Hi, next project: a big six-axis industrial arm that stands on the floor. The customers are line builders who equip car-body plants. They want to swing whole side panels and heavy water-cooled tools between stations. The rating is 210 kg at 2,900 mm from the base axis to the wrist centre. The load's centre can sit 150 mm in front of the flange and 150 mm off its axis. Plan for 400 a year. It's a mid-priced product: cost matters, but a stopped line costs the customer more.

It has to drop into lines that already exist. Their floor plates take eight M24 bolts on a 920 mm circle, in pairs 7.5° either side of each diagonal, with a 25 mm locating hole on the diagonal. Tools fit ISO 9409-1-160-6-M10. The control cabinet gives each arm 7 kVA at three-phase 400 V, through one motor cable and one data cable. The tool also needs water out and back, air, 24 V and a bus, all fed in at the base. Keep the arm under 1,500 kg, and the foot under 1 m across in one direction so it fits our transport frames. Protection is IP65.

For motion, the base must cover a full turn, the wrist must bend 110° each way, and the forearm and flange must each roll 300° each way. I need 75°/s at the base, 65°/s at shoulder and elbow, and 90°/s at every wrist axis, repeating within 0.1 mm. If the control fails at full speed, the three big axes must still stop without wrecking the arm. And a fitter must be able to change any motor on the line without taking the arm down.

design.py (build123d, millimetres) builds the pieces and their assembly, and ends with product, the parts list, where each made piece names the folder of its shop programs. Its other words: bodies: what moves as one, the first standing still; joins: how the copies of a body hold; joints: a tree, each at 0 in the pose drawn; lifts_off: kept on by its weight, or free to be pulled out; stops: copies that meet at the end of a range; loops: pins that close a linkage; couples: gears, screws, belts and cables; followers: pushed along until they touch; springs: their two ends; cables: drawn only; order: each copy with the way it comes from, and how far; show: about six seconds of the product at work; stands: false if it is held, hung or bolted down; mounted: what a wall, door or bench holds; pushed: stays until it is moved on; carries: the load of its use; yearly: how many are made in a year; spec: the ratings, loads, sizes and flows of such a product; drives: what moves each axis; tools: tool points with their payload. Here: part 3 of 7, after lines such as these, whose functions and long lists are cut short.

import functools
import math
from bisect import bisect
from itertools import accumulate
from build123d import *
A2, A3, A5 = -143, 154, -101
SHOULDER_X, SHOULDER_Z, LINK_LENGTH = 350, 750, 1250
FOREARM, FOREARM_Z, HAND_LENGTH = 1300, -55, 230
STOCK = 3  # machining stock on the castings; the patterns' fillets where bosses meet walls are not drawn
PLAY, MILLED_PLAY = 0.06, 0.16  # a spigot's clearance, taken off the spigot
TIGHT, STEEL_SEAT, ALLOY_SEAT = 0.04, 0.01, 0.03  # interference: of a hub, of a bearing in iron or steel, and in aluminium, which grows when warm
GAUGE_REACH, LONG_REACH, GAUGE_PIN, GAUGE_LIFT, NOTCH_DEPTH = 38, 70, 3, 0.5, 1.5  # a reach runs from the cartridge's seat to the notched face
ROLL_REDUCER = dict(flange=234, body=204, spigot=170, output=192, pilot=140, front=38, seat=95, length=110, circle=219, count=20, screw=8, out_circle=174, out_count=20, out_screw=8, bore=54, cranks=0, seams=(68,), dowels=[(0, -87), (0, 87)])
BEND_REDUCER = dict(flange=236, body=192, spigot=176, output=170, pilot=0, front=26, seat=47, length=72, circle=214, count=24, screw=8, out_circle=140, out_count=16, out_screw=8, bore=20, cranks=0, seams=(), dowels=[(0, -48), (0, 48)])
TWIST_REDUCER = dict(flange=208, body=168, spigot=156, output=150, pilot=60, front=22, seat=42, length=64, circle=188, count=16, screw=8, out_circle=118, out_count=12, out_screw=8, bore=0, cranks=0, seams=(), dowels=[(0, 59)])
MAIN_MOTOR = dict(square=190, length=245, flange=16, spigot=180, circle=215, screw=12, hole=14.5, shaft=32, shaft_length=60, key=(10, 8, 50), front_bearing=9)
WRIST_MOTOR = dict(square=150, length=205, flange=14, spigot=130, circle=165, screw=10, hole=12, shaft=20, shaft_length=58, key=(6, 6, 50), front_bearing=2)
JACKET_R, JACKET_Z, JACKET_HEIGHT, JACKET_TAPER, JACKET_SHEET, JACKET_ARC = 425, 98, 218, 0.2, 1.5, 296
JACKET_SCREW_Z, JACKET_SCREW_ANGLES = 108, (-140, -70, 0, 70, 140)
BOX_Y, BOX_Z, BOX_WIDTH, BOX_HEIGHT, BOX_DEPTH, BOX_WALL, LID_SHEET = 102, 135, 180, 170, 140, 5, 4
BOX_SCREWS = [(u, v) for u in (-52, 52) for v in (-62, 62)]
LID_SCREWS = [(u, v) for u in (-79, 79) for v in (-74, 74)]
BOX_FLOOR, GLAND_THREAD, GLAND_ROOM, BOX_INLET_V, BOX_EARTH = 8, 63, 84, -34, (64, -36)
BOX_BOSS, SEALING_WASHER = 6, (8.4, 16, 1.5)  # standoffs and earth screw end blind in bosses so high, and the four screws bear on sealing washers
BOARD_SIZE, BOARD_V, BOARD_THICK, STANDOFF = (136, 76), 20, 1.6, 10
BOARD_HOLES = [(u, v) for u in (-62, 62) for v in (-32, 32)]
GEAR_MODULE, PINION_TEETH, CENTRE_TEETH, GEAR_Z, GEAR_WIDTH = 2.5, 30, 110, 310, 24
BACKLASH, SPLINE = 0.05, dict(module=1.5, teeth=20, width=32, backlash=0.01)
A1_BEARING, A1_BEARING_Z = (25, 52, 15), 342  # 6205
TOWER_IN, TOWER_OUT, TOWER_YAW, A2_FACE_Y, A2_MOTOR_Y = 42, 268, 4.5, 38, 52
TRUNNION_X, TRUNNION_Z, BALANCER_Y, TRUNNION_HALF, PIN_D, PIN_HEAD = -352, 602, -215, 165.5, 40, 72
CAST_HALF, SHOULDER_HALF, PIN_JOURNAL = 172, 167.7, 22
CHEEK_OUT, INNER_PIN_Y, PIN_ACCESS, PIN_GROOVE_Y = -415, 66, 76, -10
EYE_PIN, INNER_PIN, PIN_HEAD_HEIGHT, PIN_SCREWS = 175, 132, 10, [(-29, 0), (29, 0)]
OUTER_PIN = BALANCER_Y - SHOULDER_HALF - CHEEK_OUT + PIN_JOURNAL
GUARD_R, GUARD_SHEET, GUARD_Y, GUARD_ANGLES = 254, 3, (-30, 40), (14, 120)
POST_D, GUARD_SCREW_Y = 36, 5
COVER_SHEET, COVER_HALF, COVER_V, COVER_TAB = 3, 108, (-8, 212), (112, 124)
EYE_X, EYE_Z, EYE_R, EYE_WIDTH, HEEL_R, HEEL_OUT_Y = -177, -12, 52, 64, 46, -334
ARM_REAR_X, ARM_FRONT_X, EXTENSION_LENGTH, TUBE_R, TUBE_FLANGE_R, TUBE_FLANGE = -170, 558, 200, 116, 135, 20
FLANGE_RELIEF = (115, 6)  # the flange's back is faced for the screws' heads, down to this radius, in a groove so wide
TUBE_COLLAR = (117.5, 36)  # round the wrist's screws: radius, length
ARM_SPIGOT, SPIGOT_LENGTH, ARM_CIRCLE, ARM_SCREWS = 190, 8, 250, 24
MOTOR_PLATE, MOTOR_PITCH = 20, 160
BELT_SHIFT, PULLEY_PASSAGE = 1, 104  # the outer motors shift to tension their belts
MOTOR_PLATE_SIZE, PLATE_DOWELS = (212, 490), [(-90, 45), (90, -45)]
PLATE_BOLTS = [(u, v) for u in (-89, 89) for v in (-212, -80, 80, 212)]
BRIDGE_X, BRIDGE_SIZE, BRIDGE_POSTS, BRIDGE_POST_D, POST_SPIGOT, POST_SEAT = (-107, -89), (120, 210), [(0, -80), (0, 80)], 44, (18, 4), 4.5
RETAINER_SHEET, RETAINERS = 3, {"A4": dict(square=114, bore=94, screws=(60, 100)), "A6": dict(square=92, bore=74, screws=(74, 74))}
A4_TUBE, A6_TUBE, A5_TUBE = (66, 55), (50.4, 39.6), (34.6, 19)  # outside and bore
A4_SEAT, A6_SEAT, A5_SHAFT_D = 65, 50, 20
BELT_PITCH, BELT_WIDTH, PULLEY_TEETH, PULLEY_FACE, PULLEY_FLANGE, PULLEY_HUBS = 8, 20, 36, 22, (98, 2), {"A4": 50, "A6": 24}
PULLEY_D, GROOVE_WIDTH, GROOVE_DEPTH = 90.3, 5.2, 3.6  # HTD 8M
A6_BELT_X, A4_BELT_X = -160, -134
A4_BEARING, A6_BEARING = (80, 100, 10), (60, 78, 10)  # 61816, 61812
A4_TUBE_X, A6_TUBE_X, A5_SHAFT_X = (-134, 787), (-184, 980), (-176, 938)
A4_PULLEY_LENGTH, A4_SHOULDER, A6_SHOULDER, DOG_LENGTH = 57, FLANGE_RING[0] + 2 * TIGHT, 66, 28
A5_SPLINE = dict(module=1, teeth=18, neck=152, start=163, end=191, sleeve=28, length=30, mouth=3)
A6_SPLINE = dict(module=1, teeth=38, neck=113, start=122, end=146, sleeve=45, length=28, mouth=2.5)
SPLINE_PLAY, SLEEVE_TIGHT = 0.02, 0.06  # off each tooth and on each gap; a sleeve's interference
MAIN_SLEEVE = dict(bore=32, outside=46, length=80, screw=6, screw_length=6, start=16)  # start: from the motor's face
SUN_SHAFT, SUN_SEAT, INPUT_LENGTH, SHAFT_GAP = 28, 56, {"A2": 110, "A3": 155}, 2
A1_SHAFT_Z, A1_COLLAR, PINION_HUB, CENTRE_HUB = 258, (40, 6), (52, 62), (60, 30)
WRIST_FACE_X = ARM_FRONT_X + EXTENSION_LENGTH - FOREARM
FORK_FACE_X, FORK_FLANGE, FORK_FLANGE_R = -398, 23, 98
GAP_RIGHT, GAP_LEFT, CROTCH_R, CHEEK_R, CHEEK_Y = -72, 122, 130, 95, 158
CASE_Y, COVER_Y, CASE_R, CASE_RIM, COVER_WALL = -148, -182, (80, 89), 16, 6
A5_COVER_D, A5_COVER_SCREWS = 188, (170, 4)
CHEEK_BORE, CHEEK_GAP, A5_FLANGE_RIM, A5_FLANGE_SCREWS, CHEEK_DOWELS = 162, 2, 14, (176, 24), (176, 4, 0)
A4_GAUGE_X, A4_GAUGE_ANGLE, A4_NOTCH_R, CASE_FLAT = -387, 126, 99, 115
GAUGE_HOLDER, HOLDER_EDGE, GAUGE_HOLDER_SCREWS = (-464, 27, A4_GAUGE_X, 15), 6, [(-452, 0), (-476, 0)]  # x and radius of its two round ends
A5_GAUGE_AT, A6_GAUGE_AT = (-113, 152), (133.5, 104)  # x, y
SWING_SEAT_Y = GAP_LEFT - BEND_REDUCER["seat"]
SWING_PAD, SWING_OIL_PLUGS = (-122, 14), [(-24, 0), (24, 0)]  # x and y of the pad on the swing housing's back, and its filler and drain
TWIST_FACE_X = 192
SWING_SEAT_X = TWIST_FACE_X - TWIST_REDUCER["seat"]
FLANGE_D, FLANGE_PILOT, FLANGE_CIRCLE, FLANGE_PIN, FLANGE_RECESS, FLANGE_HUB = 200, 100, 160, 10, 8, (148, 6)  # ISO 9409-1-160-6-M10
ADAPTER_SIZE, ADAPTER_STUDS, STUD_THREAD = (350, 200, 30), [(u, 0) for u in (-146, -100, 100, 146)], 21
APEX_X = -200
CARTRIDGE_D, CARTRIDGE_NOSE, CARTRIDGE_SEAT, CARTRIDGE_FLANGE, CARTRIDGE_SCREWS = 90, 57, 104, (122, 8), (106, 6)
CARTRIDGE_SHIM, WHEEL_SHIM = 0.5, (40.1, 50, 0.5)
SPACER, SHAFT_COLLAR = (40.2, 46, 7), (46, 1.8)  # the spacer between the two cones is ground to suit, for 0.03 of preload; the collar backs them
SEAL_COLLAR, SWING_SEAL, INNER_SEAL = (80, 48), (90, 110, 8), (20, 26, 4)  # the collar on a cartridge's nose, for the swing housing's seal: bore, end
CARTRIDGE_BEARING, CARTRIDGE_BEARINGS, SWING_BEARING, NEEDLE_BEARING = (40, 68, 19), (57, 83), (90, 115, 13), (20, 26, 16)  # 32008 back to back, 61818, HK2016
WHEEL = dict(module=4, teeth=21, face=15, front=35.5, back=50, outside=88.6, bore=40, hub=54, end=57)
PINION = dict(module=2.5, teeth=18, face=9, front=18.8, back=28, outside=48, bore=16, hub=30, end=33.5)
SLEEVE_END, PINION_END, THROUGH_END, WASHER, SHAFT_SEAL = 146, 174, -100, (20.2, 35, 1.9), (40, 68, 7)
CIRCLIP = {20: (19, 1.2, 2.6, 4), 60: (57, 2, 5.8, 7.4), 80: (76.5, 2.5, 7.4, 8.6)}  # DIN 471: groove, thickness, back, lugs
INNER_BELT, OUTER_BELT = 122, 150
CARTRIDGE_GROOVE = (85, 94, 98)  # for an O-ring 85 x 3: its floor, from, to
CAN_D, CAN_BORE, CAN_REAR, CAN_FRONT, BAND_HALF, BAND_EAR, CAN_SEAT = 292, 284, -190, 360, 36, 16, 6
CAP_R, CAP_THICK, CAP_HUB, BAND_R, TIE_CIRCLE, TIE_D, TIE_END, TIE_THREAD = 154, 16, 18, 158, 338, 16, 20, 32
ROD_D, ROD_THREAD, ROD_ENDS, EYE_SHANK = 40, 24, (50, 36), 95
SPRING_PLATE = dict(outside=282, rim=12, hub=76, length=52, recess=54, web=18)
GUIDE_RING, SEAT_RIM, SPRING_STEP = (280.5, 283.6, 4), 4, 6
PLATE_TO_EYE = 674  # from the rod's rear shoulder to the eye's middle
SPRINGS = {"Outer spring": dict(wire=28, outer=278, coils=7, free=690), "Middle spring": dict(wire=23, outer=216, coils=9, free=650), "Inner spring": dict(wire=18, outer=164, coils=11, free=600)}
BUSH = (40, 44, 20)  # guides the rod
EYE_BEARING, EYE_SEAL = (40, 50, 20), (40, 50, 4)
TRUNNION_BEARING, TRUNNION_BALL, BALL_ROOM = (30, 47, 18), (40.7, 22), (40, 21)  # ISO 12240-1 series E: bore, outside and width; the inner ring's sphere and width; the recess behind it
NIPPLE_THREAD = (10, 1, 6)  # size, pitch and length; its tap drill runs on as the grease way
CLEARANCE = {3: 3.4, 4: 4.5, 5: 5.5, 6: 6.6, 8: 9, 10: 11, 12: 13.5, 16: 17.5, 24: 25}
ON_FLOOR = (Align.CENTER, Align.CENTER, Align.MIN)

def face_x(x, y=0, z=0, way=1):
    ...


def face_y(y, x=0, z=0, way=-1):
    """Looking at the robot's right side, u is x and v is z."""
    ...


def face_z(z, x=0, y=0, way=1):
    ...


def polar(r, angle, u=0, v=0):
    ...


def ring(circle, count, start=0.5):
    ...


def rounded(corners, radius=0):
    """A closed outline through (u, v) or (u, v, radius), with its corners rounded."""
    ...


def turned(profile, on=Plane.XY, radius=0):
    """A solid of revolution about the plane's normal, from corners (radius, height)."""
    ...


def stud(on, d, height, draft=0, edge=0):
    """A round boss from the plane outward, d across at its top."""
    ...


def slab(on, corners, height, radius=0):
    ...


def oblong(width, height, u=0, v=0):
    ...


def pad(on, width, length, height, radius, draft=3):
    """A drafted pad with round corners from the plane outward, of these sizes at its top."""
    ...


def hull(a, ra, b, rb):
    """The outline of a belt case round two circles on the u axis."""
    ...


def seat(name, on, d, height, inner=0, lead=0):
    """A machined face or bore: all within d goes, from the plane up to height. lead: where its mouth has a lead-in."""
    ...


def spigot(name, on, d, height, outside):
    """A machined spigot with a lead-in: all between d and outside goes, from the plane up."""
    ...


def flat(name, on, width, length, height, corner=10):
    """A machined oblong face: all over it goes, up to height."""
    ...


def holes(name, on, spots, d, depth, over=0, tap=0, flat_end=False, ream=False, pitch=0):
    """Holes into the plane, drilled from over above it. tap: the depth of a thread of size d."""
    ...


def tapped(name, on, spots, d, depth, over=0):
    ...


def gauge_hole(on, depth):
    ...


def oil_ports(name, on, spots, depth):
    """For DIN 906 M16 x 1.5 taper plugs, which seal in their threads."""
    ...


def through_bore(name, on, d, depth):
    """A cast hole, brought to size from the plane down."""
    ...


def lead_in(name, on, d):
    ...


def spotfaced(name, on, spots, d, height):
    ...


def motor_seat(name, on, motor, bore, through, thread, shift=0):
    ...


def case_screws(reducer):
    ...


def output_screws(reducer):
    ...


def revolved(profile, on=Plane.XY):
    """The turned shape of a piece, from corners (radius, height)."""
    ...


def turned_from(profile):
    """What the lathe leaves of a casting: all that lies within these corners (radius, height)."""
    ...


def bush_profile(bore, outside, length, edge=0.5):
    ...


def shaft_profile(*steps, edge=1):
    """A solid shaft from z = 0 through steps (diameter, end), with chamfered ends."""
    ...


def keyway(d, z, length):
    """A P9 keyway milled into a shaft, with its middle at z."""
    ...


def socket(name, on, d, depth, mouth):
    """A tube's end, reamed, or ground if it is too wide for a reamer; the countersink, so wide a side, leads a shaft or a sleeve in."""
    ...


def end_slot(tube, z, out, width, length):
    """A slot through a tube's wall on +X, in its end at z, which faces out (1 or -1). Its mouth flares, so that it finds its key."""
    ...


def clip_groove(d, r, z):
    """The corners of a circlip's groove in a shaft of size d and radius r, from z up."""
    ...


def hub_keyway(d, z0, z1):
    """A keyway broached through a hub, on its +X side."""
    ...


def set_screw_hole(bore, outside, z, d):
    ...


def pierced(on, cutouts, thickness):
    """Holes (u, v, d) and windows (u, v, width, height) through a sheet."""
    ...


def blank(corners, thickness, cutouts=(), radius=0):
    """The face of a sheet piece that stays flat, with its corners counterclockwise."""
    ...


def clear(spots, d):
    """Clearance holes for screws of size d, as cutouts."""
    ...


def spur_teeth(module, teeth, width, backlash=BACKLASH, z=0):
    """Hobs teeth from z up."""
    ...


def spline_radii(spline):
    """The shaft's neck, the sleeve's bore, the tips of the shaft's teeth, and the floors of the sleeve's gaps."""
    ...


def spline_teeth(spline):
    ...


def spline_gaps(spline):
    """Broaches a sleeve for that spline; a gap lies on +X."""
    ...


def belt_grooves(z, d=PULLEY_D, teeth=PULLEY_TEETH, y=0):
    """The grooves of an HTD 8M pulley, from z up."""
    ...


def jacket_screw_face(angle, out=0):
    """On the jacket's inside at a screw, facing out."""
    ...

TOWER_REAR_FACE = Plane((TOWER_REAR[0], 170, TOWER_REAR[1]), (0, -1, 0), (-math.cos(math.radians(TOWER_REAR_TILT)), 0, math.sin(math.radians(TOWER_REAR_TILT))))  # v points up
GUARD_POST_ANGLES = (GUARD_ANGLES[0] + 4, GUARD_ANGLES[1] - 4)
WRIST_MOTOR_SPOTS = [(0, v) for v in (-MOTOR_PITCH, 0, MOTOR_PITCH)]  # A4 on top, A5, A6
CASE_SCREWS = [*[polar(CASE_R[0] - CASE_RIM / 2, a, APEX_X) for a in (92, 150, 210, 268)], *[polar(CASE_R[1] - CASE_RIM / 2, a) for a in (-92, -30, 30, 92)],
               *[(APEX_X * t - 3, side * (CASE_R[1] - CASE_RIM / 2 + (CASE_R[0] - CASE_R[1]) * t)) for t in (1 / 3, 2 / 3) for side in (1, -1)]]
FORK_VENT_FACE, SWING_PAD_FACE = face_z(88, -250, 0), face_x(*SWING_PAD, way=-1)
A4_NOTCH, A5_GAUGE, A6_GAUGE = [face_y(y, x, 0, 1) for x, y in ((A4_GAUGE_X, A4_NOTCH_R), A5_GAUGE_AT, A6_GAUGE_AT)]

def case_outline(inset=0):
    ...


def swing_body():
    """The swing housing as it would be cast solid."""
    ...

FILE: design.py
@functools.cache
def swing_room():
    """The bevel chamber, open to the support bearing and to both reducers."""
    spigot = BEND_REDUCER["spigot"] / 2 - STOCK
    with BuildPart() as room:
        add(turned([(0, -110), (52, -110), (52, -47, 0), (62, -47, 3), (68, -52, 3), (88, -52, 14), (101, 10, 60), (101, 44, 10), (spigot, 50, 0), (spigot, 120), (0, 120)], face_y(0, way=1), 0))
        add(turned([(0, 40), (46.5, 40), (46.5, 70), (54, 122), (TWIST_REDUCER["spigot"] / 2 - STOCK, 131), (TWIST_REDUCER["spigot"] / 2 - STOCK, 200), (0, 200)], face_x(0)))
    return room.part


@functools.cache
def swing_casting():
    with BuildPart() as swing:
        add(swing_body())
        add(swing_room(), mode=Mode.SUBTRACT)
    return swing.part


def make_swing_housing():
    right = face_y(GAP_RIGHT + 2)
    with BuildPart() as swing:
        add(swing_casting())
        for name, on, reducer, outside in (("A5", face_y(SWING_SEAT_Y, way=1), BEND_REDUCER, 239), ("A6", face_x(SWING_SEAT_X), TWIST_REDUCER, 214)):
            spigot = reducer["length"] - reducer["seat"] + 1
            seat(name + " reducer face", on, outside, STOCK + 1, inner=reducer["spigot"] - 16)
            seat(name + " reducer bore", on.offset(-spigot), reducer["spigot"], spigot + 1, inner=100, lead=spigot)
            tapped(name + " reducer screws", on, case_screws(reducer), reducer["screw"], 22)
        seat("bearing face", right, 150, STOCK + 1, inner=90)
        seat("bearing seat", right.offset(-SWING_BEARING[2]), SWING_BEARING[1] - ALLOY_SEAT, SWING_BEARING[2] + 1, inner=70, lead=SWING_BEARING[2])
        seat("seal seat", right.offset(-SWING_BEARING[2] - SWING_SEAL[2] - 0.5), SWING_SEAL[1], SWING_SEAL[2] + 1.5, inner=70, lead=SWING_SEAL[2] + 0.5)
        oil_ports("oil plugs", SWING_PAD_FACE, SWING_OIL_PLUGS, 34)
        gauge_hole(A6_GAUGE, A6_GAUGE_AT[1] - TWIST_REDUCER["spigot"] / 2 + 3)
    return swing.part


# ================================================================ smaller castings
@functools.cache
def extension_body():
    end, nose = EXTENSION_LENGTH + STOCK, ARM_SPIGOT / 2 + STOCK
    with BuildPart() as extension:
        add(turned([(0, -SPIGOT_LENGTH - STOCK), (nose, -SPIGOT_LENGTH - STOCK, 0), (nose + 1, -STOCK, 0), (TUBE_FLANGE_R, -STOCK, 2), (TUBE_FLANGE_R, TUBE_FLANGE + STOCK, 2), (TUBE_R, TUBE_FLANGE + STOCK, 2),
                    (TUBE_R, EXTENSION_LENGTH - TUBE_COLLAR[1] - 4), (TUBE_COLLAR[0], EXTENSION_LENGTH - TUBE_COLLAR[1]), (TUBE_COLLAR[0], end, 2), (0, end)]))
    return extension.part


@functools.cache
def extension_room():
    wall, end = TUBE_R - 10, EXTENSION_LENGTH
    with BuildPart() as room:
        add(turned([(0, -60), (84, -60, 0), (84, 14), (wall, 44), (wall, end - 50), (ARM_SPIGOT / 2 - STOCK, end - 26), (ARM_SPIGOT / 2 - STOCK, end + 50, 0), (0, end + 50)], radius=12))
    return room.part


def make_extension():
    nose, bore, end = (ARM_SPIGOT - PLAY) / 2, ARM_SPIGOT / 2, EXTENSION_LENGTH
    rear, front = face_z(0, way=-1), face_z(end)
    with BuildPart() as extension:
        add(extension_body())
        add(extension_room(), mode=Mode.SUBTRACT)
        turned_from([(80, -SPIGOT_LENGTH), (nose - 1, -SPIGOT_LENGTH), (nose, 1 - SPIGOT_LENGTH), (nose, 0), (TUBE_FLANGE_R + 2, 0), (TUBE_FLANGE_R + 2, end), (bore + 1, end), (bore, end - 1), (bore, end - SPIGOT_LENGTH - 2), (80, end - SPIGOT_LENGTH - 2)])
        add(hoop(FLANGE_RELIEF[0], TUBE_FLANGE_R + 2, TUBE_FLANGE, TUBE_FLANGE + FLANGE_RELIEF[1]), mode=Mode.SUBTRACT)
        holes("arm screws", rear, ring(ARM_CIRCLE, ARM_SCREWS), CLEARANCE[8], TUBE_FLANGE + 0.2, flat_end=True)
        tapped("wrist screws", front, case_screws(ROLL_REDUCER), ROLL_REDUCER["screw"], 27)
    return extension.part


COVER_HEIGHT = CASE_Y - COVER_Y
COVER_SEAT = COVER_HEIGHT - 10


def rounded_case(height, inset, edge, draft):
    """The belt case's outline, drawn up from under z = 0 with draft, and rounded at the top."""
    lean = math.tan(math.radians(draft))
    body = Solid.make_loft([face_z(z) * case_outline(inset + lean * z) for z in (-STOCK, height)], True)
    return body.fillet(edge, body.edges().group_by(Axis.Z)[-1])


def belt_cover_body():
    return rounded_case(COVER_HEIGHT, 0, 10, 3)


def belt_cover_room():
    return rounded_case(COVER_HEIGHT - COVER_WALL, CASE_RIM, 5, 6)


@functools.cache
def belt_cover_casting():
    with BuildPart() as cover:
        add(belt_cover_body())
        add(belt_cover_room(), mode=Mode.SUBTRACT)
    return cover.part


def make_belt_cover():
    with BuildPart() as cover:
        add(belt_cover_casting())
        flat("joint face", face_z(0, APEX_X / 2, way=-1), 400, 200, STOCK + 1)
        spotfaced("screw seats", face_z(COVER_SEAT), CASE_SCREWS, 16, COVER_HEIGHT - COVER_SEAT + 1)
        holes("screw holes", face_z(COVER_SEAT), CASE_SCREWS, CLEARANCE[6], COVER_SEAT + 1)
    return cover.part


def junction_box_body():
    return pad(face_z(BOX_DEPTH + STOCK, way=-1), BOX_WIDTH - 5, BOX_HEIGHT - 5, BOX_DEPTH + 2 * STOCK, 10, 1)


def box_opening(inset):
    """With its corners filled for the lid's screws: (u, v, radius)."""
    u, v, corner = BOX_WIDTH / 2 - inset, BOX_HEIGHT / 2 - inset, 21
    return [(*spot, 10) for spot in ((u, corner - v), (u, v - corner), (u - corner, v), (corner - u, v), (-u, v - corner), (-u, corner - v), (corner - u, -v), (u - corner, -v))]


def box_inside(z, inset):
    return face_z(z) * rounded(box_opening(inset))


BOX_BOSS_FACE, BOX_SCREW_SEAT = face_z(BOX_FLOOR + BOX_BOSS), face_z(BOX_FLOOR - SEALING_WASHER[2])
STANDOFF_SPOTS = [(u, v + BOARD_V) for u, v in BOARD_HOLES]


def junction_box_room():
    room = Solid.make_loft([box_inside(BOX_FLOOR, BOX_WALL + 4), box_inside(BOX_DEPTH + STOCK, BOX_WALL)], True)
    bosses = [stud(face_z(BOX_FLOOR, *at), d, BOX_BOSS + 2, 4) for at, d in [*[(at, 8) for at in STANDOFF_SPOTS], (BOX_EARTH, 14)]]
    return room.fillet(3, room.edges().group_by(Axis.Z)[0]) - bosses


def make_junction_box():
    back, rim = face_z(0, way=-1), face_z(BOX_DEPTH)
    with BuildPart() as box:
        add(junction_box_body())
        add(junction_box_room(), mode=Mode.SUBTRACT)
        flat("back", back, BOX_WIDTH + 10, BOX_HEIGHT + 10, STOCK + 1)
        holes("mounting holes", back, BOX_SCREWS, CLEARANCE[8], BOX_FLOOR + 1)
        holes("gland hole", back, [(0, -BOX_INLET_V)], GLAND_THREAD + 0.5, BOX_FLOOR + 1, flat_end=True)
        spotfaced("washer seats", BOX_SCREW_SEAT, BOX_SCREWS, 18, 2)
        spotfaced("boss tops", BOX_BOSS_FACE, [*STANDOFF_SPOTS, BOX_EARTH], 18, 2)
        tapped("earth screw", BOX_BOSS_FACE, [BOX_EARTH], 6, 8)
        tapped("board standoffs", BOX_BOSS_FACE, STANDOFF_SPOTS, 3, 7.5)
        flat("rim", rim, BOX_WIDTH + 10, BOX_HEIGHT + 10, STOCK + 1)
        tapped("lid screws", rim, LID_SCREWS, 5, 13)
    return box.part


TRUNNION_FACES = [face_y(side * TRUNNION_HALF, way=side) for side in (1, -1)]


@functools.cache
def band_casting():
    half, inside = BAND_HALF + STOCK, CAN_BORE / 2 - STOCK
    with BuildPart() as band:
        add(turned([(0, -half), (BAND_R - 1, -half), (BAND_R, 0), (BAND_R - 1, half), (0, half)]))
        add([turned([(0, -24), (37.5, -24), (35, STOCK - 1.2, 2), (0, STOCK)], on) for on in TRUNNION_FACES])
        ear = Solid.make_loft([face_z(z) * hull(BAND_R - 14, 22 + lean, TIE_CIRCLE / 2, 15 + lean) for z, lean in ((-BAND_EAR / 2, 0), (0, 0.4), (BAND_EAR / 2, 0))], True)
        add([Rot(0, 0, 45 + 90 * k) * ear for k in range(4)])  # they steady the tie rods, and the band is clamped by them
        add(turned([(0, -half), (inside + 0.5, -half), (inside - 0.5, 0), (inside + 0.5, half), (0, half)]), mode=Mode.SUBTRACT)
    return band.part


def make_trunnion_band():
    """Bored in line with the two tubes, for the spring plate's guide ring; the bearings' bores are blind."""
    floor = BAND_HALF - CAN_SEAT
    with BuildPart() as band:
        add(band_casting())
        for on in (face_z(BAND_HALF), face_z(-BAND_HALF, way=-1)):
            seat("end face", on, 2 * BAND_R + 4, STOCK + 1, inner=CAN_BORE - 12)
            seat("tube seat", on.offset(-CAN_SEAT), CAN_D + MILLED_PLAY, CAN_SEAT + 1, inner=CAN_BORE - 12, lead=CAN_SEAT)
            lead_in("guide bore", on.offset(-CAN_SEAT), CAN_BORE)
        through_bore("guide bore", face_z(floor), CAN_BORE, 2 * floor + 0.5)
        holes("tie rod holes", face_z(BAND_EAR / 2), ring(TIE_CIRCLE, 4), CLEARANCE[TIE_D], BAND_EAR + 1)
        for on in TRUNNION_FACES:
            seat("trunnion face", on, 74, STOCK + 1)
            holes("ball room", on, [(0, 0)], *BALL_ROOM, flat_end=True)
            holes("bearing bore", on, [(0, 0)], TRUNNION_BEARING[1] - STEEL_SEAT, TRUNNION_BEARING[2], flat_end=True, ream=True)
            lead_in("bearing bore", on, TRUNNION_BEARING[1] - STEEL_SEAT)
    return band.part


@functools.cache
def end_cap_casting():
    low, top = -CAN_SEAT, CAP_THICK
    with BuildPart() as cap:
        add(turned([(0, -STOCK), (CAN_D / 2 - 8, -STOCK, 2), (CAN_D / 2 - 6, low, 0), (CAP_R + 0.3, low, 0), (CAP_R + 0.5, 0, 0), (CAP_R, top, 4), (42, top, 8), (34, top + CAP_HUB + STOCK, 3), (0, top + CAP_HUB + STOCK)]))
        ear = Solid.make_loft([face_z(z) * hull(CAP_R - 6, 30 + lean, TIE_CIRCLE / 2, 19 + lean) for z, lean in ((low, 0.3), (0, 0.5), (top + 2, 0))], True) - stud(face_z(low), CAN_D - 12, 40)
        add([Rot(0, 0, 45 + 90 * k) * ear for k in range(4)])
    return cap.part


def make_end_cap():
    inside, outside = face_z(0, way=-1), face_z(CAP_THICK)
    with BuildPart() as cap:
        add(end_cap_casting())
        seat("tube and spring seat", inside, CAN_D + MILLED_PLAY, CAN_SEAT + 1, lead=CAN_SEAT)
        seat("hub face", outside.offset(CAP_HUB), 80, STOCK + 1)
        holes("bush bore", outside.offset(CAP_HUB), [(0, 0)], BUSH[1], CAP_THICK + CAP_HUB + 2, flat_end=True, ream=True)
        spotfaced("nut seats", outside, ring(TIE_CIRCLE, 4), 32, STOCK)
        holes("tie rod holes", outside, ring(TIE_CIRCLE, 4), CLEARANCE[TIE_D], CAP_THICK + CAN_SEAT + 1)
    return cap.part


EYE_END = face_x(-EYE_SHANK, way=-1)


@functools.cache
def rod_eye_casting():
    half, bore = EYE_WIDTH / 2 + STOCK, EYE_BEARING[1] / 2
    with BuildPart() as eye:
        add(turned([(0, -half), (EYE_R - 1, -half, 5), (EYE_R, 0), (EYE_R - 1, half, 5), (0, half)]))
        add(turned([(0, 30), (29, 30), (25, EYE_SHANK + STOCK - 1.5, 2), (0, EYE_SHANK + STOCK)], face_x(0, way=-1)))
        add(turned([(0, -half), (bore - 2, -half), (bore - 3.5, 0), (bore - 2, half), (0, half)]), mode=Mode.SUBTRACT)
    return eye.part


def make_rod_eye():
    with BuildPart() as eye:
        add(rod_eye_casting())
        for way in (-1, 1):
            seat("side", face_z(way * EYE_WIDTH / 2, way=way), 2 * EYE_R + 6, STOCK + 1)
        holes("bearing bore", face_z(EYE_WIDTH / 2), [(0, 0)], EYE_BEARING[1] - TIGHT, EYE_WIDTH + 2, flat_end=True, ream=True)
        seat("shank end", EYE_END, 60, STOCK + 1)
        tapped("rod thread", EYE_END, [(0, 0)], ROD_THREAD, ROD_ENDS[1] + 3)
    return eye.part


# ================================================================ gears, shafts and pulleys
def make_a1_pinion():
    bore, tip, (hub, length) = MAIN_MOTOR["shaft"] / 2 + 0.01, GEAR_MODULE * (PINION_TEETH + 2) / 2, PINION_HUB
    with BuildPart() as pinion:
        revolved([(bore + 0.5, 0), (tip - 0.5, 0), (tip, 0.5), (tip, GEAR_WIDTH), (hub / 2, GEAR_WIDTH), (hub / 2, length - 1), (hub / 2 - 1, length), (bore + 0.5, length), (bore, length - 0.5), (bore, 0.5)])
        spur_teeth(GEAR_MODULE, PINION_TEETH, GEAR_WIDTH)
        hub_keyway(MAIN_MOTOR["shaft"], 0, length)
        set_screw_hole(MAIN_MOTOR["shaft"], hub, length - 14, 8)
    return pinion.part


def make_centre_gear():
    bore, tip, (hub, length) = MAIN_MOTOR["shaft"] / 2, GEAR_MODULE * (CENTRE_TEETH + 2) / 2, CENTRE_HUB
    with BuildPart() as gear:
        revolved([(bore + 0.5, 0), (tip - 0.5, 0), (tip, 0.5), (tip, GEAR_WIDTH - 0.5), (tip - 0.5, GEAR_WIDTH), (hub / 2, GEAR_WIDTH), (hub / 2, length - 1), (hub / 2 - 1, length), (bore + 0.5, length), (bore, length - 0.5), (bore, 0.5)])
        holes("lightening holes", face_z(GEAR_WIDTH), ring(176, 8), 50, GEAR_WIDTH + 0.5, flat_end=True)
        spur_teeth(GEAR_MODULE, CENTRE_TEETH, GEAR_WIDTH)
        hub_keyway(MAIN_MOTOR["shaft"], 0, length)
    return gear.part


A1_KEY = (MAIN_MOTOR["shaft"], GEAR_Z - A1_SHAFT_Z + 16, 28)  # shaft, middle, length
SPLINE_D, SPLINE_NECK = SPLINE["module"] * (SPLINE["teeth"] + 2), 26


def make_a1_input_shaft():
    """A spline takes the geared-up torque into the reducer."""
    gear, bearing = GEAR_Z - A1_SHAFT_Z, A1_BEARING_Z - A1_SHAFT_Z
    with BuildPart() as shaft:
        revolved(shaft_profile((SPLINE_D, SPLINE["width"]), (SPLINE_NECK, gear - A1_COLLAR[1]), (A1_COLLAR[0], gear), (MAIN_MOTOR["shaft"] + TIGHT, bearing), (A1_BEARING[0] + 0.01, bearing + A1_BEARING[2])))
        spur_teeth(**SPLINE)
        keyway(*A1_KEY)
    return shaft.part


def input_keys(axis):
    return [(SUN_SHAFT, 20, 32), (MAIN_MOTOR["shaft"], INPUT_LENGTH[axis] - 18, 28)]


def input_shaft(axis):
    with BuildPart() as shaft:
        revolved(shaft_profile((SUN_SHAFT - 0.04, SUN_SEAT), (MAIN_MOTOR["shaft"] - 0.02, INPUT_LENGTH[axis])))
        for key in input_keys(axis):
            keyway(*key)
    return shaft.part


def make_a2_input_shaft():
    return input_shaft("A2")


def make_a3_input_shaft():
    return input_shaft("A3")


def make_main_sleeve():
    size = MAIN_SLEEVE
    with BuildPart() as coupling:
        revolved(bush_profile(size["bore"] + 0.02, size["outside"], size["length"]))
        hub_keyway(size["bore"], 0, size["length"])
        for z in (size["length"] / 4, size["length"] * 3 / 4):
            set_screw_hole(size["bore"], size["outside"], z, size["screw"])
    return coupling.part


A4_BEARING_Z, A6_BEARING_Z = BRIDGE_X[0] - A4_BELT_X, ARM_REAR_X - A6_BEARING[2] - A6_TUBE_X[0]  # on their pulleys, each between a shoulder and a circlip
A4_CLIP_Z, A6_CLIP_Z = A4_BEARING_Z + A4_BEARING[2], A6_BEARING_Z - CIRCLIP[A6_BEARING[0]][1] - 0.1
A6_TEETH_Z = A6_BELT_X - A6_TUBE_X[0]
A6_PULLEY_LENGTH = A6_TEETH_Z + PULLEY_FACE + 2
A4_SET_SCREW, A6_SET_SCREW = A4_PULLEY_LENGTH - 6, A6_TEETH_Z - 4


def make_a4_pulley():
    bore, journal, end = A4_SEAT / 2, A4_BEARING[0] / 2 + 0.005, A4_PULLEY_LENGTH
    with BuildPart() as pulley:
        revolved([(bore + 0.5, 0), (PULLEY_D / 2, 0), (PULLEY_D / 2, PULLEY_FACE), (A4_SHOULDER / 2, PULLEY_FACE), (A4_SHOULDER / 2, A4_BEARING_Z), (journal, A4_BEARING_Z), *clip_groove(A4_BEARING[0], journal, A4_CLIP_Z),
                  (journal, end - 1), (journal - 1, end), (bore + 0.2, end), (bore, end - 0.2), (bore, 0.5)])
        belt_grooves(0)
        hub_keyway(A4_SEAT, 0, end)
        set_screw_hole(A4_SEAT, A4_BEARING[0], A4_SET_SCREW, 6)
    return pulley.part


def make_a6_pulley():
    bore, journal, shoulder, end = A6_SEAT / 2, A6_BEARING[0] / 2 + 0.005, A6_BEARING_Z + A6_BEARING[2], A6_PULLEY_LENGTH
    with BuildPart() as pulley:
        revolved([(bore + 0.5, 0), (journal - 0.5, 0), (journal, 0.5), *clip_groove(A6_BEARING[0], journal, A6_CLIP_Z), (journal, shoulder), (A6_SHOULDER / 2, shoulder), (A6_SHOULDER / 2, A6_TEETH_Z),
                  (PULLEY_D / 2, A6_TEETH_Z), (PULLEY_D / 2, A6_TEETH_Z + PULLEY_FACE), (A4_SHOULDER / 2, A6_TEETH_Z + PULLEY_FACE), (A4_SHOULDER / 2, end), (bore + 0.2, end), (bore, end - 0.2), (bore, 0.5)])
        belt_grooves(A6_TEETH_Z)
        hub_keyway(A6_SEAT, 0, end)
        set_screw_hole(A6_SEAT, A6_SHOULDER, A6_SET_SCREW, 5)
    return pulley.part


A4_KEY, A6_KEY, A5_SET_SCREWS, A5_MOTOR_BORE = (A4_SEAT, 26, 32), (A6_SEAT, 26, 32), (10, 32), 48


def make_a4_tube():
    """Its rear end is turned for the pulley, and its front end for the A4 reducer's socket."""
    (r, bore), end, rear, front = [d / 2 for d in A4_TUBE], A4_TUBE_X[1] - A4_TUBE_X[0], A4_SEAT / 2 - 0.01, A4_SEAT / 2 - 0.05
    with BuildPart() as tube:
        revolved([(bore, 0), (rear - 1, 0), (rear, 1), (rear, A4_PULLEY_LENGTH), (r, A4_PULLEY_LENGTH), (r, end - DOG_LENGTH - 2), (front, end - DOG_LENGTH - 2), (front, end - 5), (front - 3, end), (bore, end)])
        keyway(*A4_KEY)
        end_slot(A4_TUBE, end, 1, 8.05, DOG_LENGTH)
    return tube.part


def make_a6_tube():
    """Its rear end is ground for the pulley, and the socket in its front end for the spline sleeve."""
    (r, bore), end, rear = [d / 2 for d in A6_TUBE], A6_TUBE_X[1] - A6_TUBE_X[0], A6_SEAT / 2 - 0.01
    with BuildPart() as tube:
        revolved([(bore, 0), (rear, 0), (rear, A6_PULLEY_LENGTH), (r, A6_PULLEY_LENGTH), (r, end), (bore, end)])
        socket("sleeve socket", face_z(end), A6_SPLINE["sleeve"], A6_SPLINE["length"], 0.5)
        keyway(*A6_KEY)
    return tube.part


def make_a5_shaft():
    """A tube, reamed for the motor's shaft and ground for the spline sleeve. It runs at 2,975 rpm and would first whirl at 4,100; straight within 0.1 and balanced to G 6.3, it needs no steady."""
    (r, bore), end = [d / 2 for d in A5_TUBE], A5_SHAFT_X[1] - A5_SHAFT_X[0]
    with BuildPart() as shaft:
        revolved([(bore, 0), (r, 0), (r, end), (bore, end)])
        socket("motor socket", face_z(0, way=-1), A5_SHAFT_D + 0.04, A5_MOTOR_BORE + 1, 1)
        socket("sleeve socket", face_z(end), A5_SPLINE["sleeve"], A5_SPLINE["length"], 0.5)
        end_slot(A5_TUBE, 0, -1, 6.03, A5_MOTOR_BORE - 4)
        for z in A5_SET_SCREWS:
            set_screw_hole(A5_SHAFT_D, A5_TUBE[0], z, 6)
    return shaft.part


def spline_sleeve(spline):
    """From its countersunk mouth. Its press fit holds 180 N m or more, against the motor's 28."""
    r, bore, end, mouth = (spline["sleeve"] + SLEEVE_TIGHT) / 2, spline_radii(spline)[1], spline["length"], spline["mouth"]
    with BuildPart() as sleeve:
        revolved([(bore + mouth, 0), (r, 0), (r, end - 1), (r - 0.5, end), (bore, end), (bore, mouth)])
        spline_gaps(spline)
    return sleeve.part


def make_a5_spline_sleeve():
    return spline_sleeve(A5_SPLINE)


def make_a6_spline_sleeve():
    return spline_sleeve(A6_SPLINE)


BRIDGE_THICK, BRIDGE_POST_LENGTH = BRIDGE_X[1] - BRIDGE_X[0], BRIDGE_X[0] - ARM_REAR_X


def retainer_screws(axis):
    return oblong(*RETAINERS[axis]["screws"])


def post_seats(on):
    for at in BRIDGE_POSTS:
        seat("post seat", on.shift_origin(on.from_local_coords(at)).offset(-POST_SEAT), POST_SPIGOT[0], POST_SEAT + 1, lead=POST_SEAT)


def make_bearing_bridge():
    """From its front; the A4 pulley's bearing goes in from the rear."""
    rear = face_z(BRIDGE_THICK)
    with BuildPart() as bridge:
        add(slab(Plane.XY, oblong(*BRIDGE_SIZE), BRIDGE_THICK))
        holes("shaft hole", rear, [(0, 0)], A4_BEARING[1] - 5, BRIDGE_THICK + 0.4, flat_end=True)
        seat("bearing seat", rear.offset(-A4_BEARING[2]), A4_BEARING[1] - STEEL_SEAT, A4_BEARING[2] + 1, inner=80, lead=A4_BEARING[2])
        holes("post screws", rear, BRIDGE_POSTS, CLEARANCE[10], BRIDGE_THICK + 1)
        post_seats(rear)
        tapped("retainer screws", rear, retainer_screws("A4"), 5, 10)
    return bridge.part


def make_bridge_post():
    r, bore, (d, high), end = BRIDGE_POST_D / 2, CLEARANCE[10] / 2, POST_SPIGOT, BRIDGE_POST_LENGTH
    nose = d / 2 - 0.01
    with BuildPart() as post:
        revolved([(bore, -high), (nose - 0.5, -high), (nose, 0.5 - high), (nose, 0), (r, 0), (r, end), (nose, end), (nose, end + high - 0.5), (nose - 0.5, end + high), (bore, end + high)])
    return post.part


def retainer(axis):
    """Lies on a bearing's outer ring."""
    size = RETAINERS[axis]
    with BuildPart() as plate:
        blank(oblong(size["square"], size["square"]), RETAINER_SHEET, [(0, 0, size["bore"]), *clear(retainer_screws(axis), 5)], 8)
    return plate.part


def make_a4_retainer():
    return retainer("A4")


def make_a6_retainer():
    return retainer("A6")

# The pieces of a cartridge lie along Z from where the pitch cones meet.
def make_cartridge():
    r, outside, lip = (CARTRIDGE_BEARING[1] - STEEL_SEAT) / 2, CARTRIDGE_D / 2 - 0.01, CARTRIDGE_BEARING[1] / 2 - 3
    first, second, end = CARTRIDGE_BEARINGS[0] + CARTRIDGE_BEARING[2], CARTRIDGE_BEARINGS[1], CARTRIDGE_SEAT + CARTRIDGE_FLANGE[1]
    (floor, low, high), (collar, nose), under = CARTRIDGE_GROOVE, SEAL_COLLAR, CARTRIDGE_SEAT + CARTRIDGE_SHIM
    with BuildPart() as cartridge:
        revolved([(r + 0.5, CARTRIDGE_NOSE), (collar / 2, CARTRIDGE_NOSE), (collar / 2, nose), (outside - 1, nose), (outside, nose + 1.5), (outside, low), (floor / 2, low), (floor / 2, high), (outside, high), (outside, under),
                  (CARTRIDGE_FLANGE[0] / 2, under), (CARTRIDGE_FLANGE[0] / 2, end - 0.5), (CARTRIDGE_FLANGE[0] / 2 - 0.5, end),
                  (r + 0.5, end), (r, end - 0.5), (r, second), (lip, second), (lip, first), (r, first), (r, CARTRIDGE_NOSE + 0.5)])
        holes("screw holes", face_z(end), ring(*CARTRIDGE_SCREWS), CLEARANCE[6], CARTRIDGE_FLANGE[1])
    return cartridge.part


SHIM_HOLES = [(0, 0, CARTRIDGE_D + 1.5), *clear(ring(*CARTRIDGE_SCREWS), 6)]  # it passes over the O-ring


def make_cartridge_shim():
    with BuildPart() as shim:
        Cylinder(CARTRIDGE_FLANGE[0] / 2, CARTRIDGE_SHIM, align=ON_FLOOR)
        pierced(Plane.XY, SHIM_HOLES, CARTRIDGE_SHIM)
    return shim.part


def make_preload_spacer():
    with BuildPart() as spacer:
        revolved(bush_profile(*SPACER))
    return spacer.part


COLLAR_Z, PINION_CLIP_Z = CARTRIDGE_BEARINGS[1] + CARTRIDGE_BEARING[2], SLEEVE_END + 2
HOLLOW_KEYS = [(WHEEL["bore"], z, 18) for z in ((WHEEL["front"] + WHEEL["end"]) / 2, INNER_BELT + PULLEY_FACE / 2)]
OUTER_KEY = (A5_SHAFT_D, OUTER_BELT + PULLEY_FACE / 2, 20)
PINION_KEY = (PINION["bore"], (PINION["front"] + PINION["end"]) / 2, 12)
THROUGH_KEYS = [(A5_SHAFT_D, THROUGH_END + 22, 32), OUTER_KEY]
NEEDLE_SEAT, NEEDLE_SHOULDER = NEEDLE_BEARING[1] - 2 * STEEL_SEAT, 22
NEEDLE_SHOULDERS = (WHEEL["front"] + 1 + NEEDLE_BEARING[2], SLEEVE_END - 2 - NEEDLE_BEARING[2] - INNER_SEAL[2])  # the inner shaft's seal lies on the second


def shaft_end(r, end, spline):
    """The corners of a shaft's outer end: plain, or with a neck and the blank for a spline."""
    if not spline:
        return [(r, end - 1), (r - 1, end)]
    neck, bore, tip, floor = spline_radii(spline)
    return [(r, spline["neck"]), (neck, spline["neck"]), (neck, spline["start"]), (tip, spline["start"]), (tip, spline["end"] - 1), (tip - 1, spline["end"])]


def hollow_shaft(spline=None):
    r, nose, outside, start = NEEDLE_SEAT / 2, (WHEEL["bore"] + TIGHT) / 2, (WHEEL["bore"] + STEEL_SEAT) / 2, WHEEL["front"]
    (first, second), collar, back = NEEDLE_SHOULDERS, SHAFT_COLLAR[0] / 2, COLLAR_Z + SHAFT_COLLAR[1]
    with BuildPart() as shaft:
        revolved([(r + 0.5, start), (nose - 1, start), (nose, start + 1), (nose, WHEEL["end"]), (outside, WHEEL["end"]), (outside, COLLAR_Z), (collar, COLLAR_Z), (collar, back), (outside, back), *shaft_end(outside, SLEEVE_END, spline),
                  (r + 0.5, SLEEVE_END), (r, SLEEVE_END - 0.5), (r, second), (NEEDLE_SHOULDER / 2, second), (NEEDLE_SHOULDER / 2, first), (r, first), (r, start + 0.5)])
        keyway(*HOLLOW_KEYS[0])
        spline_teeth(spline) if spline else keyway(*HOLLOW_KEYS[1])
    return shaft.part


def make_hollow_shaft():
    return hollow_shaft()


def make_input_hollow_shaft():
    return hollow_shaft(A6_SPLINE)


def pinion_shaft(spline=None):
    r, nose, start, end = A5_SHAFT_D / 2, PINION["bore"] / 2 + 0.01, PINION["front"], spline["end"] if spline else PINION_END
    with BuildPart() as shaft:
        revolved([(0, start), (nose - 0.5, start), (nose, start + 0.5), (nose, PINION["end"]), (r, PINION["end"]), *clip_groove(A5_SHAFT_D, r, PINION_CLIP_Z), *shaft_end(r, end, spline), (0, end)])
        keyway(*PINION_KEY)
        spline_teeth(spline) if spline else keyway(*OUTER_KEY)
    return shaft.part


def make_pinion_shaft():
    return pinion_shaft()


def make_input_pinion_shaft():
    return pinion_shaft(A5_SPLINE)


def make_through_shaft():
    with BuildPart() as shaft:
        revolved([(r, z + THROUGH_END) for r, z in shaft_profile((A5_SHAFT_D, PINION_END - THROUGH_END))])
        for key in THROUGH_KEYS:
            keyway(*key)
    return shaft.part


# ================================================================ wrist housing, flange and plates
HOUSING_LENGTH = FORK_FACE_X - ROLL_REDUCER["seat"] - WRIST_FACE_X
FLANGE_THICK = HAND_LENGTH - TWIST_FACE_X
FLANGE_SCREW_SEAT, ADAPTER_SCREW_SEAT = 23, 18
FLANGE_PIN_AT = [(0, FLANGE_CIRCLE / 2)]
FLANGE_SCREWS = ring(FLANGE_CIRCLE, 6, 0)


def make_wrist_housing():
    outside, spigot, bore, end = ROLL_REDUCER["flange"] / 2, (ARM_SPIGOT - PLAY) / 2, ROLL_REDUCER["spigot"] / 2, HOUSING_LENGTH
    floor = end - (ROLL_REDUCER["length"] - ROLL_REDUCER["seat"]) - 2
    with BuildPart() as housing:
        revolved([(76, -SPIGOT_LENGTH), (spigot - 1, -SPIGOT_LENGTH), (spigot, 1 - SPIGOT_LENGTH), (spigot, 0), (outside - 1, 0), (outside, 1), (outside, end - 1), (outside - 1, end), (bore + 1, end), (bore, end - 1), (bore, floor), (75, floor), (75, 1 - SPIGOT_LENGTH)])
        holes("screw holes", face_z(end), case_screws(ROLL_REDUCER), CLEARANCE[8], end + 0.5)
    return housing.part


def make_tool_flange():
    """ISO 9409-1-160-6-M10."""
    r, pilot, front = FLANGE_D / 2, TWIST_REDUCER["pilot"] / 2, face_z(FLANGE_THICK)
    recess, hub, back = FLANGE_THICK - FLANGE_RECESS, FLANGE_HUB[0] / 2, FLANGE_HUB[1]
    with BuildPart() as flange:
        revolved([(pilot + 0.5, 0), (hub - 0.5, 0), (hub, 0.5), (hub, back), (r - 1, back), (r, back + 1), (r, FLANGE_THICK - 1), (r - 1, FLANGE_THICK), (FLANGE_PILOT / 2 + 0.5, FLANGE_THICK), (FLANGE_PILOT / 2, FLANGE_THICK - 0.5), (FLANGE_PILOT / 2, recess), (pilot, recess), (pilot, 0.5)])
        spotfaced("screw seats", face_z(FLANGE_SCREW_SEAT), output_screws(TWIST_REDUCER), 14, FLANGE_THICK - FLANGE_SCREW_SEAT)
        holes("screw holes", face_z(FLANGE_SCREW_SEAT), output_screws(TWIST_REDUCER), CLEARANCE[8], FLANGE_SCREW_SEAT + 0.5)
        tapped("tool screws", front, FLANGE_SCREWS, 10, 20)
        holes("locating hole", front, FLANGE_PIN_AT, FLANGE_PIN, 14, ream=True)
        holes("reducer dowel", front, TWIST_REDUCER["dowels"], 8, FLANGE_THICK + 2, ream=True)
    return flange.part


A5_FLANGE_LENGTH = CHEEK_Y - GAP_LEFT
A5_FLANGE_SEAT, A5_REDUCER_SCREW_SEAT, A5_RIM_SCREW_SEAT = A5_FLANGE_LENGTH - A5_FLANGE_RIM, 26, 29.5


def make_a5_flange():
    """A bored disc in the fork's left cheek, which holds the A5 reducer's output on z = 0."""
    r, spigot, bore, end = CHEEK_R, (CHEEK_BORE - PLAY) / 2, 30, A5_FLANGE_LENGTH
    with BuildPart() as flange:
        revolved([(bore, 0), (spigot - 1, 0), (spigot, 1), (spigot, A5_FLANGE_SEAT - 0.8), (spigot + 0.8, A5_FLANGE_SEAT), (r, A5_FLANGE_SEAT), (r, end - 0.5), (r - 0.5, end), (bore, end)])
        for name, spots, d, head, z in (("cheek", ring(*A5_FLANGE_SCREWS), 6, 11, A5_RIM_SCREW_SEAT), ("reducer", output_screws(BEND_REDUCER), 8, 18, A5_REDUCER_SCREW_SEAT)):
            spotfaced(name + " screw seats", face_z(z), spots, head, end - z)
            holes(name + " screws", face_z(z), spots, CLEARANCE[d], z + 0.5 - A5_FLANGE_SEAT * (d == 6))
        holes("dowel holes", face_z(end), BEND_REDUCER["dowels"], 8, end + 2, ream=True)
        holes("cheek dowels", face_z(end), ring(*CHEEK_DOWELS), 6, A5_FLANGE_RIM + 2, ream=True)
        tapped("cover screws", face_z(end), ring(*A5_COVER_SCREWS), 5, 9)
    return flange.part


HOLDER_HEIGHT, HOLDER_SCREW_SEAT = A4_NOTCH_R + GAUGE_REACH - CASE_FLAT, 15


def make_gauge_holder():
    """Reaches from the A4 reducer's case over the fork's flange; it is rounded, so that the hose slides over it."""
    top = face_z(HOLDER_HEIGHT)
    with BuildPart() as holder:
        extrude(Face(hull(*GAUGE_HOLDER)), HOLDER_HEIGHT, dir=(0, 0, 1))
        fillet(holder.edges().group_by(Axis.Z)[-1], HOLDER_EDGE)
        spotfaced("screw seats", face_z(HOLDER_SCREW_SEAT), GAUGE_HOLDER_SCREWS, 11, HOLDER_HEIGHT - HOLDER_SCREW_SEAT)
        holes("screw holes", top, GAUGE_HOLDER_SCREWS, CLEARANCE[6], HOLDER_HEIGHT + 1)
        gauge_hole(top.shift_origin((A4_GAUGE_X, 0, HOLDER_HEIGHT)), HOLDER_HEIGHT + 1)
    return holder.part


def make_adapter_plate():
    length, width, thick = ADAPTER_SIZE
    top, under = face_z(thick), face_z(0, way=-1)
    with BuildPart() as plate:
        add(slab(face_z(-5), oblong(length, width), thick + 5, 4))
        spigot("pilot", under, FLANGE_PILOT - PLAY, 5, 2 * length)  # ISO 9409-1-160
        holes("locating hole", under, [(u, -v) for u, v in FLANGE_PIN_AT], FLANGE_PIN + 0.05, 14, ream=True)
        spotfaced("screw seats", face_z(ADAPTER_SCREW_SEAT), FLANGE_SCREWS, 17.5, thick - ADAPTER_SCREW_SEAT)
        holes("screw holes", face_z(ADAPTER_SCREW_SEAT), FLANGE_SCREWS, CLEARANCE[10], ADAPTER_SCREW_SEAT + 1)
        tapped("stud holes", top, ADAPTER_STUDS, 10, STUD_THREAD)
    return plate.part


def make_motor_plate():
    rear, front = face_z(MOTOR_PLATE), face_z(0, way=-1)
    with BuildPart() as plate:
        add(slab(Plane.XY, oblong(*MOTOR_PLATE_SIZE), MOTOR_PLATE, 45))
        for u, v in WRIST_MOTOR_SPOTS:
            motor_seat("motor", face_z(MOTOR_PLATE, u, v), WRIST_MOTOR, PULLEY_PASSAGE if v else A6_BEARING[1] - 3, MOTOR_PLATE + 0.5, MOTOR_PLATE + 3, BELT_SHIFT if v else 0)
        holes("mounting holes", rear, PLATE_BOLTS, CLEARANCE[10], MOTOR_PLATE + 1)
        holes("dowel holes", rear, PLATE_DOWELS, 8.05, MOTOR_PLATE + 2, ream=True)
        seat("bearing seat", front.offset(-A6_BEARING[2]), A6_BEARING[1] - ALLOY_SEAT, A6_BEARING[2] + 1, inner=40, lead=A6_BEARING[2])
        tapped("retainer screws", front, retainer_screws("A6"), 5, 10)
        post_seats(front)
        tapped("post screws", front.offset(-POST_SEAT), BRIDGE_POSTS, 10, MOTOR_PLATE)
    return plate.part


# ================================================================ counterbalance
TIE_START, TIE_LENGTH = CAN_REAR - CAP_THICK - TIE_END, CAN_FRONT - CAN_REAR + 2 * (CAP_THICK + TIE_END)
ROD_LENGTH = PLATE_TO_EYE - EYE_SHANK


def can(length):
    """Turned and bored all over, with a lead-in for the guide ring at each end."""
    bore, outside = CAN_BORE / 2, CAN_D / 2
    with BuildPart() as tube:
        revolved([(bore + 1, 0), (outside - 0.3, 0), (outside, 0.3), (outside, length - 0.3), (outside - 0.3, length), (bore + 1, length), (bore, length - 1), (bore, 1)])
    return tube.part


def make_front_tube():
    return can(CAN_FRONT - BAND_HALF + CAN_SEAT)


def make_rear_tube():
    return can(-CAN_REAR - BAND_HALF + CAN_SEAT)


def make_tie_rod():
    with BuildPart() as rod:
        Cylinder(TIE_D / 2, TIE_LENGTH, align=ON_FLOOR)
        chamfer(rod.edges().filter_by(GeomType.CIRCLE), 1)
    return rod.part


def make_spring_rod():
    """From its rear shoulder at z = 0; an M24 thread with a relief at each end."""
    r, thread, relief, rear, front = ROD_D / 2 - 0.03, ROD_THREAD / 2, ROD_THREAD / 2 - 2.2, -ROD_ENDS[0], ROD_LENGTH + ROD_ENDS[1]
    with BuildPart() as rod:
        revolved([(0, rear), (thread - 2, rear), (thread, rear + 2), (thread, -6), (relief, -6), (relief, 0), (r - 1, 0), (r, 1), (r, ROD_LENGTH - 1), (r - 1, ROD_LENGTH), (relief, ROD_LENGTH), (relief, ROD_LENGTH + 6), (thread, ROD_LENGTH + 6),
                  (thread, front - 2), (thread - 2, front), (0, front)])
    return rod.part


def spring_steps(z):
    """From the outer spring's seat at z inward: each step centres one spring and seats the next."""
    return [(size["outer"] / 2 - size["wire"] - 1, z + (k + j) * SPRING_STEP) for k, size in enumerate(SPRINGS.values()) for j in (0, 1)]


def make_spring_plate():
    """From its back; the rod's nut lies in its recess, and a guide ring in its rim."""
    r, rim, hub, end, recess, web = SPRING_PLATE["outside"] / 2, SPRING_PLATE["rim"], SPRING_PLATE["hub"] / 2, SPRING_PLATE["length"], SPRING_PLATE["recess"] / 2, SPRING_PLATE["web"]
    bore, floor, low, high = CLEARANCE[ROD_THREAD] / 2, GUIDE_RING[0] / 2, (rim - GUIDE_RING[2]) / 2 - 0.1, (rim + GUIDE_RING[2]) / 2 + 0.1
    with BuildPart() as plate:
        revolved([(recess, 0), (r - 0.5, 0), (r, 0.5), (r, low), (floor, low), (floor, high), (r, high), (r, rim), *spring_steps(rim), (hub, rim + 3 * SPRING_STEP), (hub, end - 1), (hub - 1, end),
                  (bore + 0.5, end), (bore, end - 0.5), (bore, end - web), (recess, end - web)])
    return plate.part


def make_spring_seat():
    """Lies in the front cap."""
    r, bore = SPRING_PLATE["outside"] / 2, ROD_D / 2 + 1
    with BuildPart() as seat_plate:
        revolved([(bore, 0), (r - 0.5, 0), (r, 0.5), (r, SEAT_RIM), *spring_steps(SEAT_RIM), (bore, SEAT_RIM + 3 * SPRING_STEP)])
    return seat_plate.part


def eye_at(a2):
    """Where the rod eye lies from the trunnions, x and z, at this angle of A2."""
    eye = (Pos(SHOULDER_X, 0, SHOULDER_Z) * Rot(0, a2 + 90, 0) * Pos(EYE_X, 0, EYE_Z)).position
    return eye.X - TRUNNION_X, eye.Z - TRUNNION_Z


EYE_DISTANCE = math.hypot(*eye_at(A2))
PLATE_BACK = EYE_DISTANCE - PLATE_TO_EYE - SPRING_PLATE["length"]
SPRING_ENDS = {name: (PLATE_BACK + SPRING_PLATE["rim"] + k * SPRING_STEP, CAN_FRONT - SEAT_RIM - k * SPRING_STEP) for k, name in enumerate(SPRINGS)}


def spring(name):
    size, (rear, front) = SPRINGS[name], SPRING_ENDS[name]
    with BuildPart() as coil:
        with BuildSketch():
            Circle(size["outer"] / 2)
            Circle(size["outer"] / 2 - size["wire"], mode=Mode.SUBTRACT)
        extrude(amount=front - rear)
    return coil.part


def make_outer_spring():
    return spring("Outer spring")


def make_middle_spring():
    return spring("Middle spring")


def make_inner_spring():
    return spring("Inner spring")


PIN_SCREW_SEAT = 3.5


def grease_way(on, depth):
    d, pitch, length = NIPPLE_THREAD
    holes("grease way", on, [(0, 0)], d, depth, tap=2 * length, pitch=pitch)


def pivot_pin(length, journal=PIN_D, outlet=0):
    """outlet: how far from the head its grease comes out at the side; without one, it takes no grease."""
    r, thick, head = journal / 2 - 0.02, PIN_D / 2 - 0.02, PIN_HEAD / 2
    shoulder = [(r, PIN_JOURNAL - length), (thick, PIN_JOURNAL - length)] if journal < PIN_D else []
    with BuildPart() as pin:
        revolved([(0, -length), (r - 1.5, -length), (r, 1.5 - length), *shoulder, (thick, 0), (head, 0), (head, PIN_HEAD_HEIGHT - 1), (head - 1, PIN_HEAD_HEIGHT), (0, PIN_HEAD_HEIGHT)])
        spotfaced("screw seats", face_z(PIN_SCREW_SEAT), PIN_SCREWS, 11, PIN_HEAD_HEIGHT - PIN_SCREW_SEAT)
        holes("screw holes", face_z(PIN_SCREW_SEAT), PIN_SCREWS, CLEARANCE[6], PIN_SCREW_SEAT + 0.5)
        if outlet:
            spotfaced("nipple seat", face_z(PIN_SCREW_SEAT), [(0, 0)], 20, PIN_HEAD_HEIGHT - PIN_SCREW_SEAT)  # the nipple is sunk, against knocks
            grease_way(face_z(PIN_SCREW_SEAT), PIN_SCREW_SEAT + outlet + 3)
            holes("grease outlet", face_y(-thick, z=-outlet), [(0, 0)], 3, thick)
    return pin.part


def make_eye_pin():
    """Its grease comes out between the eye's two rows of needles."""
    return pivot_pin(EYE_PIN, outlet=BALANCER_Y - HEEL_OUT_Y)


def make_outer_pin():
    return pivot_pin(OUTER_PIN, TRUNNION_BEARING[0])


PIN_GROOVE, PIN_TAIL, INNER_PIN_TIP = (36, 12), (38, 25), BALANCER_Y + SHOULDER_HALF - PIN_JOURNAL


def make_inner_pin():
    """From its tip in the trunnion's bearing. It is pushed up to a feeler on the inner ring, and a set screw locks it there; a rod in its tail's thread draws it out."""
    groove, half = PIN_GROOVE_Y - INNER_PIN_TIP, PIN_GROOVE[1] / 2
    with BuildPart() as pin:
        revolved(shaft_profile((TRUNNION_BEARING[0] - 0.04, PIN_JOURNAL), (PIN_D - 0.04, groove - half), (PIN_GROOVE[0], groove + half), (PIN_D - 0.04, INNER_PIN - PIN_TAIL[1]), (PIN_TAIL[0], INNER_PIN), edge=1.5))
        tapped("puller thread", face_z(INNER_PIN), [(0, 0)], 10, 16)
    return pin.part


# ================================================================ sheet, tube and board
GUARD_POST_LENGTH, GUARD_POST_SEAT = A2_FACE_Y - GUARD_Y[0], 57
GUARD_SCREW_FACE = Plane((POST_D / 2, 0, A2_FACE_Y - GUARD_SCREW_Y), (0, 0, 1), (1, 0, 0))


def make_guard_post():
    r, bore, end = POST_D / 2, CLEARANCE[8] / 2, GUARD_POST_LENGTH
    with BuildPart() as post:
        revolved([(bore, 0), (r - 0.5, 0), (r, 0.5), (r, end - 1), (r - 1, end), (7, end), (7, GUARD_POST_SEAT), (bore, GUARD_POST_SEAT)])
        tapped("strip screw", GUARD_SCREW_FACE, [(0, 0)], 5, 8)
    return post.part


def make_guard_strip():
    """Rolled about Z, from its inner edge."""
    with BuildPart() as strip:
        with BuildSketch(Plane.XZ.rotated((0, 0, GUARD_ANGLES[0]))):
            with Locations((GUARD_R, 0)):
                Rectangle(GUARD_SHEET, GUARD_Y[1] - GUARD_Y[0], align=Align.MIN)
        revolve(axis=Axis.Z, revolution_arc=GUARD_ANGLES[1] - GUARD_ANGLES[0])
        for a in GUARD_POST_ANGLES:
            pierced(Plane((*polar(GUARD_R, a), GUARD_Y[1] - GUARD_SCREW_Y), (0, 0, 1), polar(1, a)), clear([(0, 0)], 5), GUARD_SHEET)
    return strip.part


def make_jacket():
    out = Vector(1, JACKET_TAPER).normalized() * JACKET_SHEET
    low, high = Vector(JACKET_R, JACKET_Z), Vector(JACKET_R - JACKET_TAPER * JACKET_HEIGHT, JACKET_Z + JACKET_HEIGHT)
    with BuildPart() as jacket:
        with BuildSketch(Plane.XZ.rotated((0, 0, -JACKET_ARC / 2))):
            Polygon(low, low + out, high + out, high, align=None)
        revolve(axis=Axis.Z, revolution_arc=JACKET_ARC)
        for a in JACKET_SCREW_ANGLES:
            pierced(jacket_screw_face(a), clear([(0, 0)], 6), JACKET_SHEET)
    return jacket.part


COLUMN_COVER_FACE = Plane(TOWER_REAR_FACE.offset(COVER_SHEET).origin, (0, 1, 0), -TOWER_REAR_FACE.z_dir)  # the cover's outside, looking in
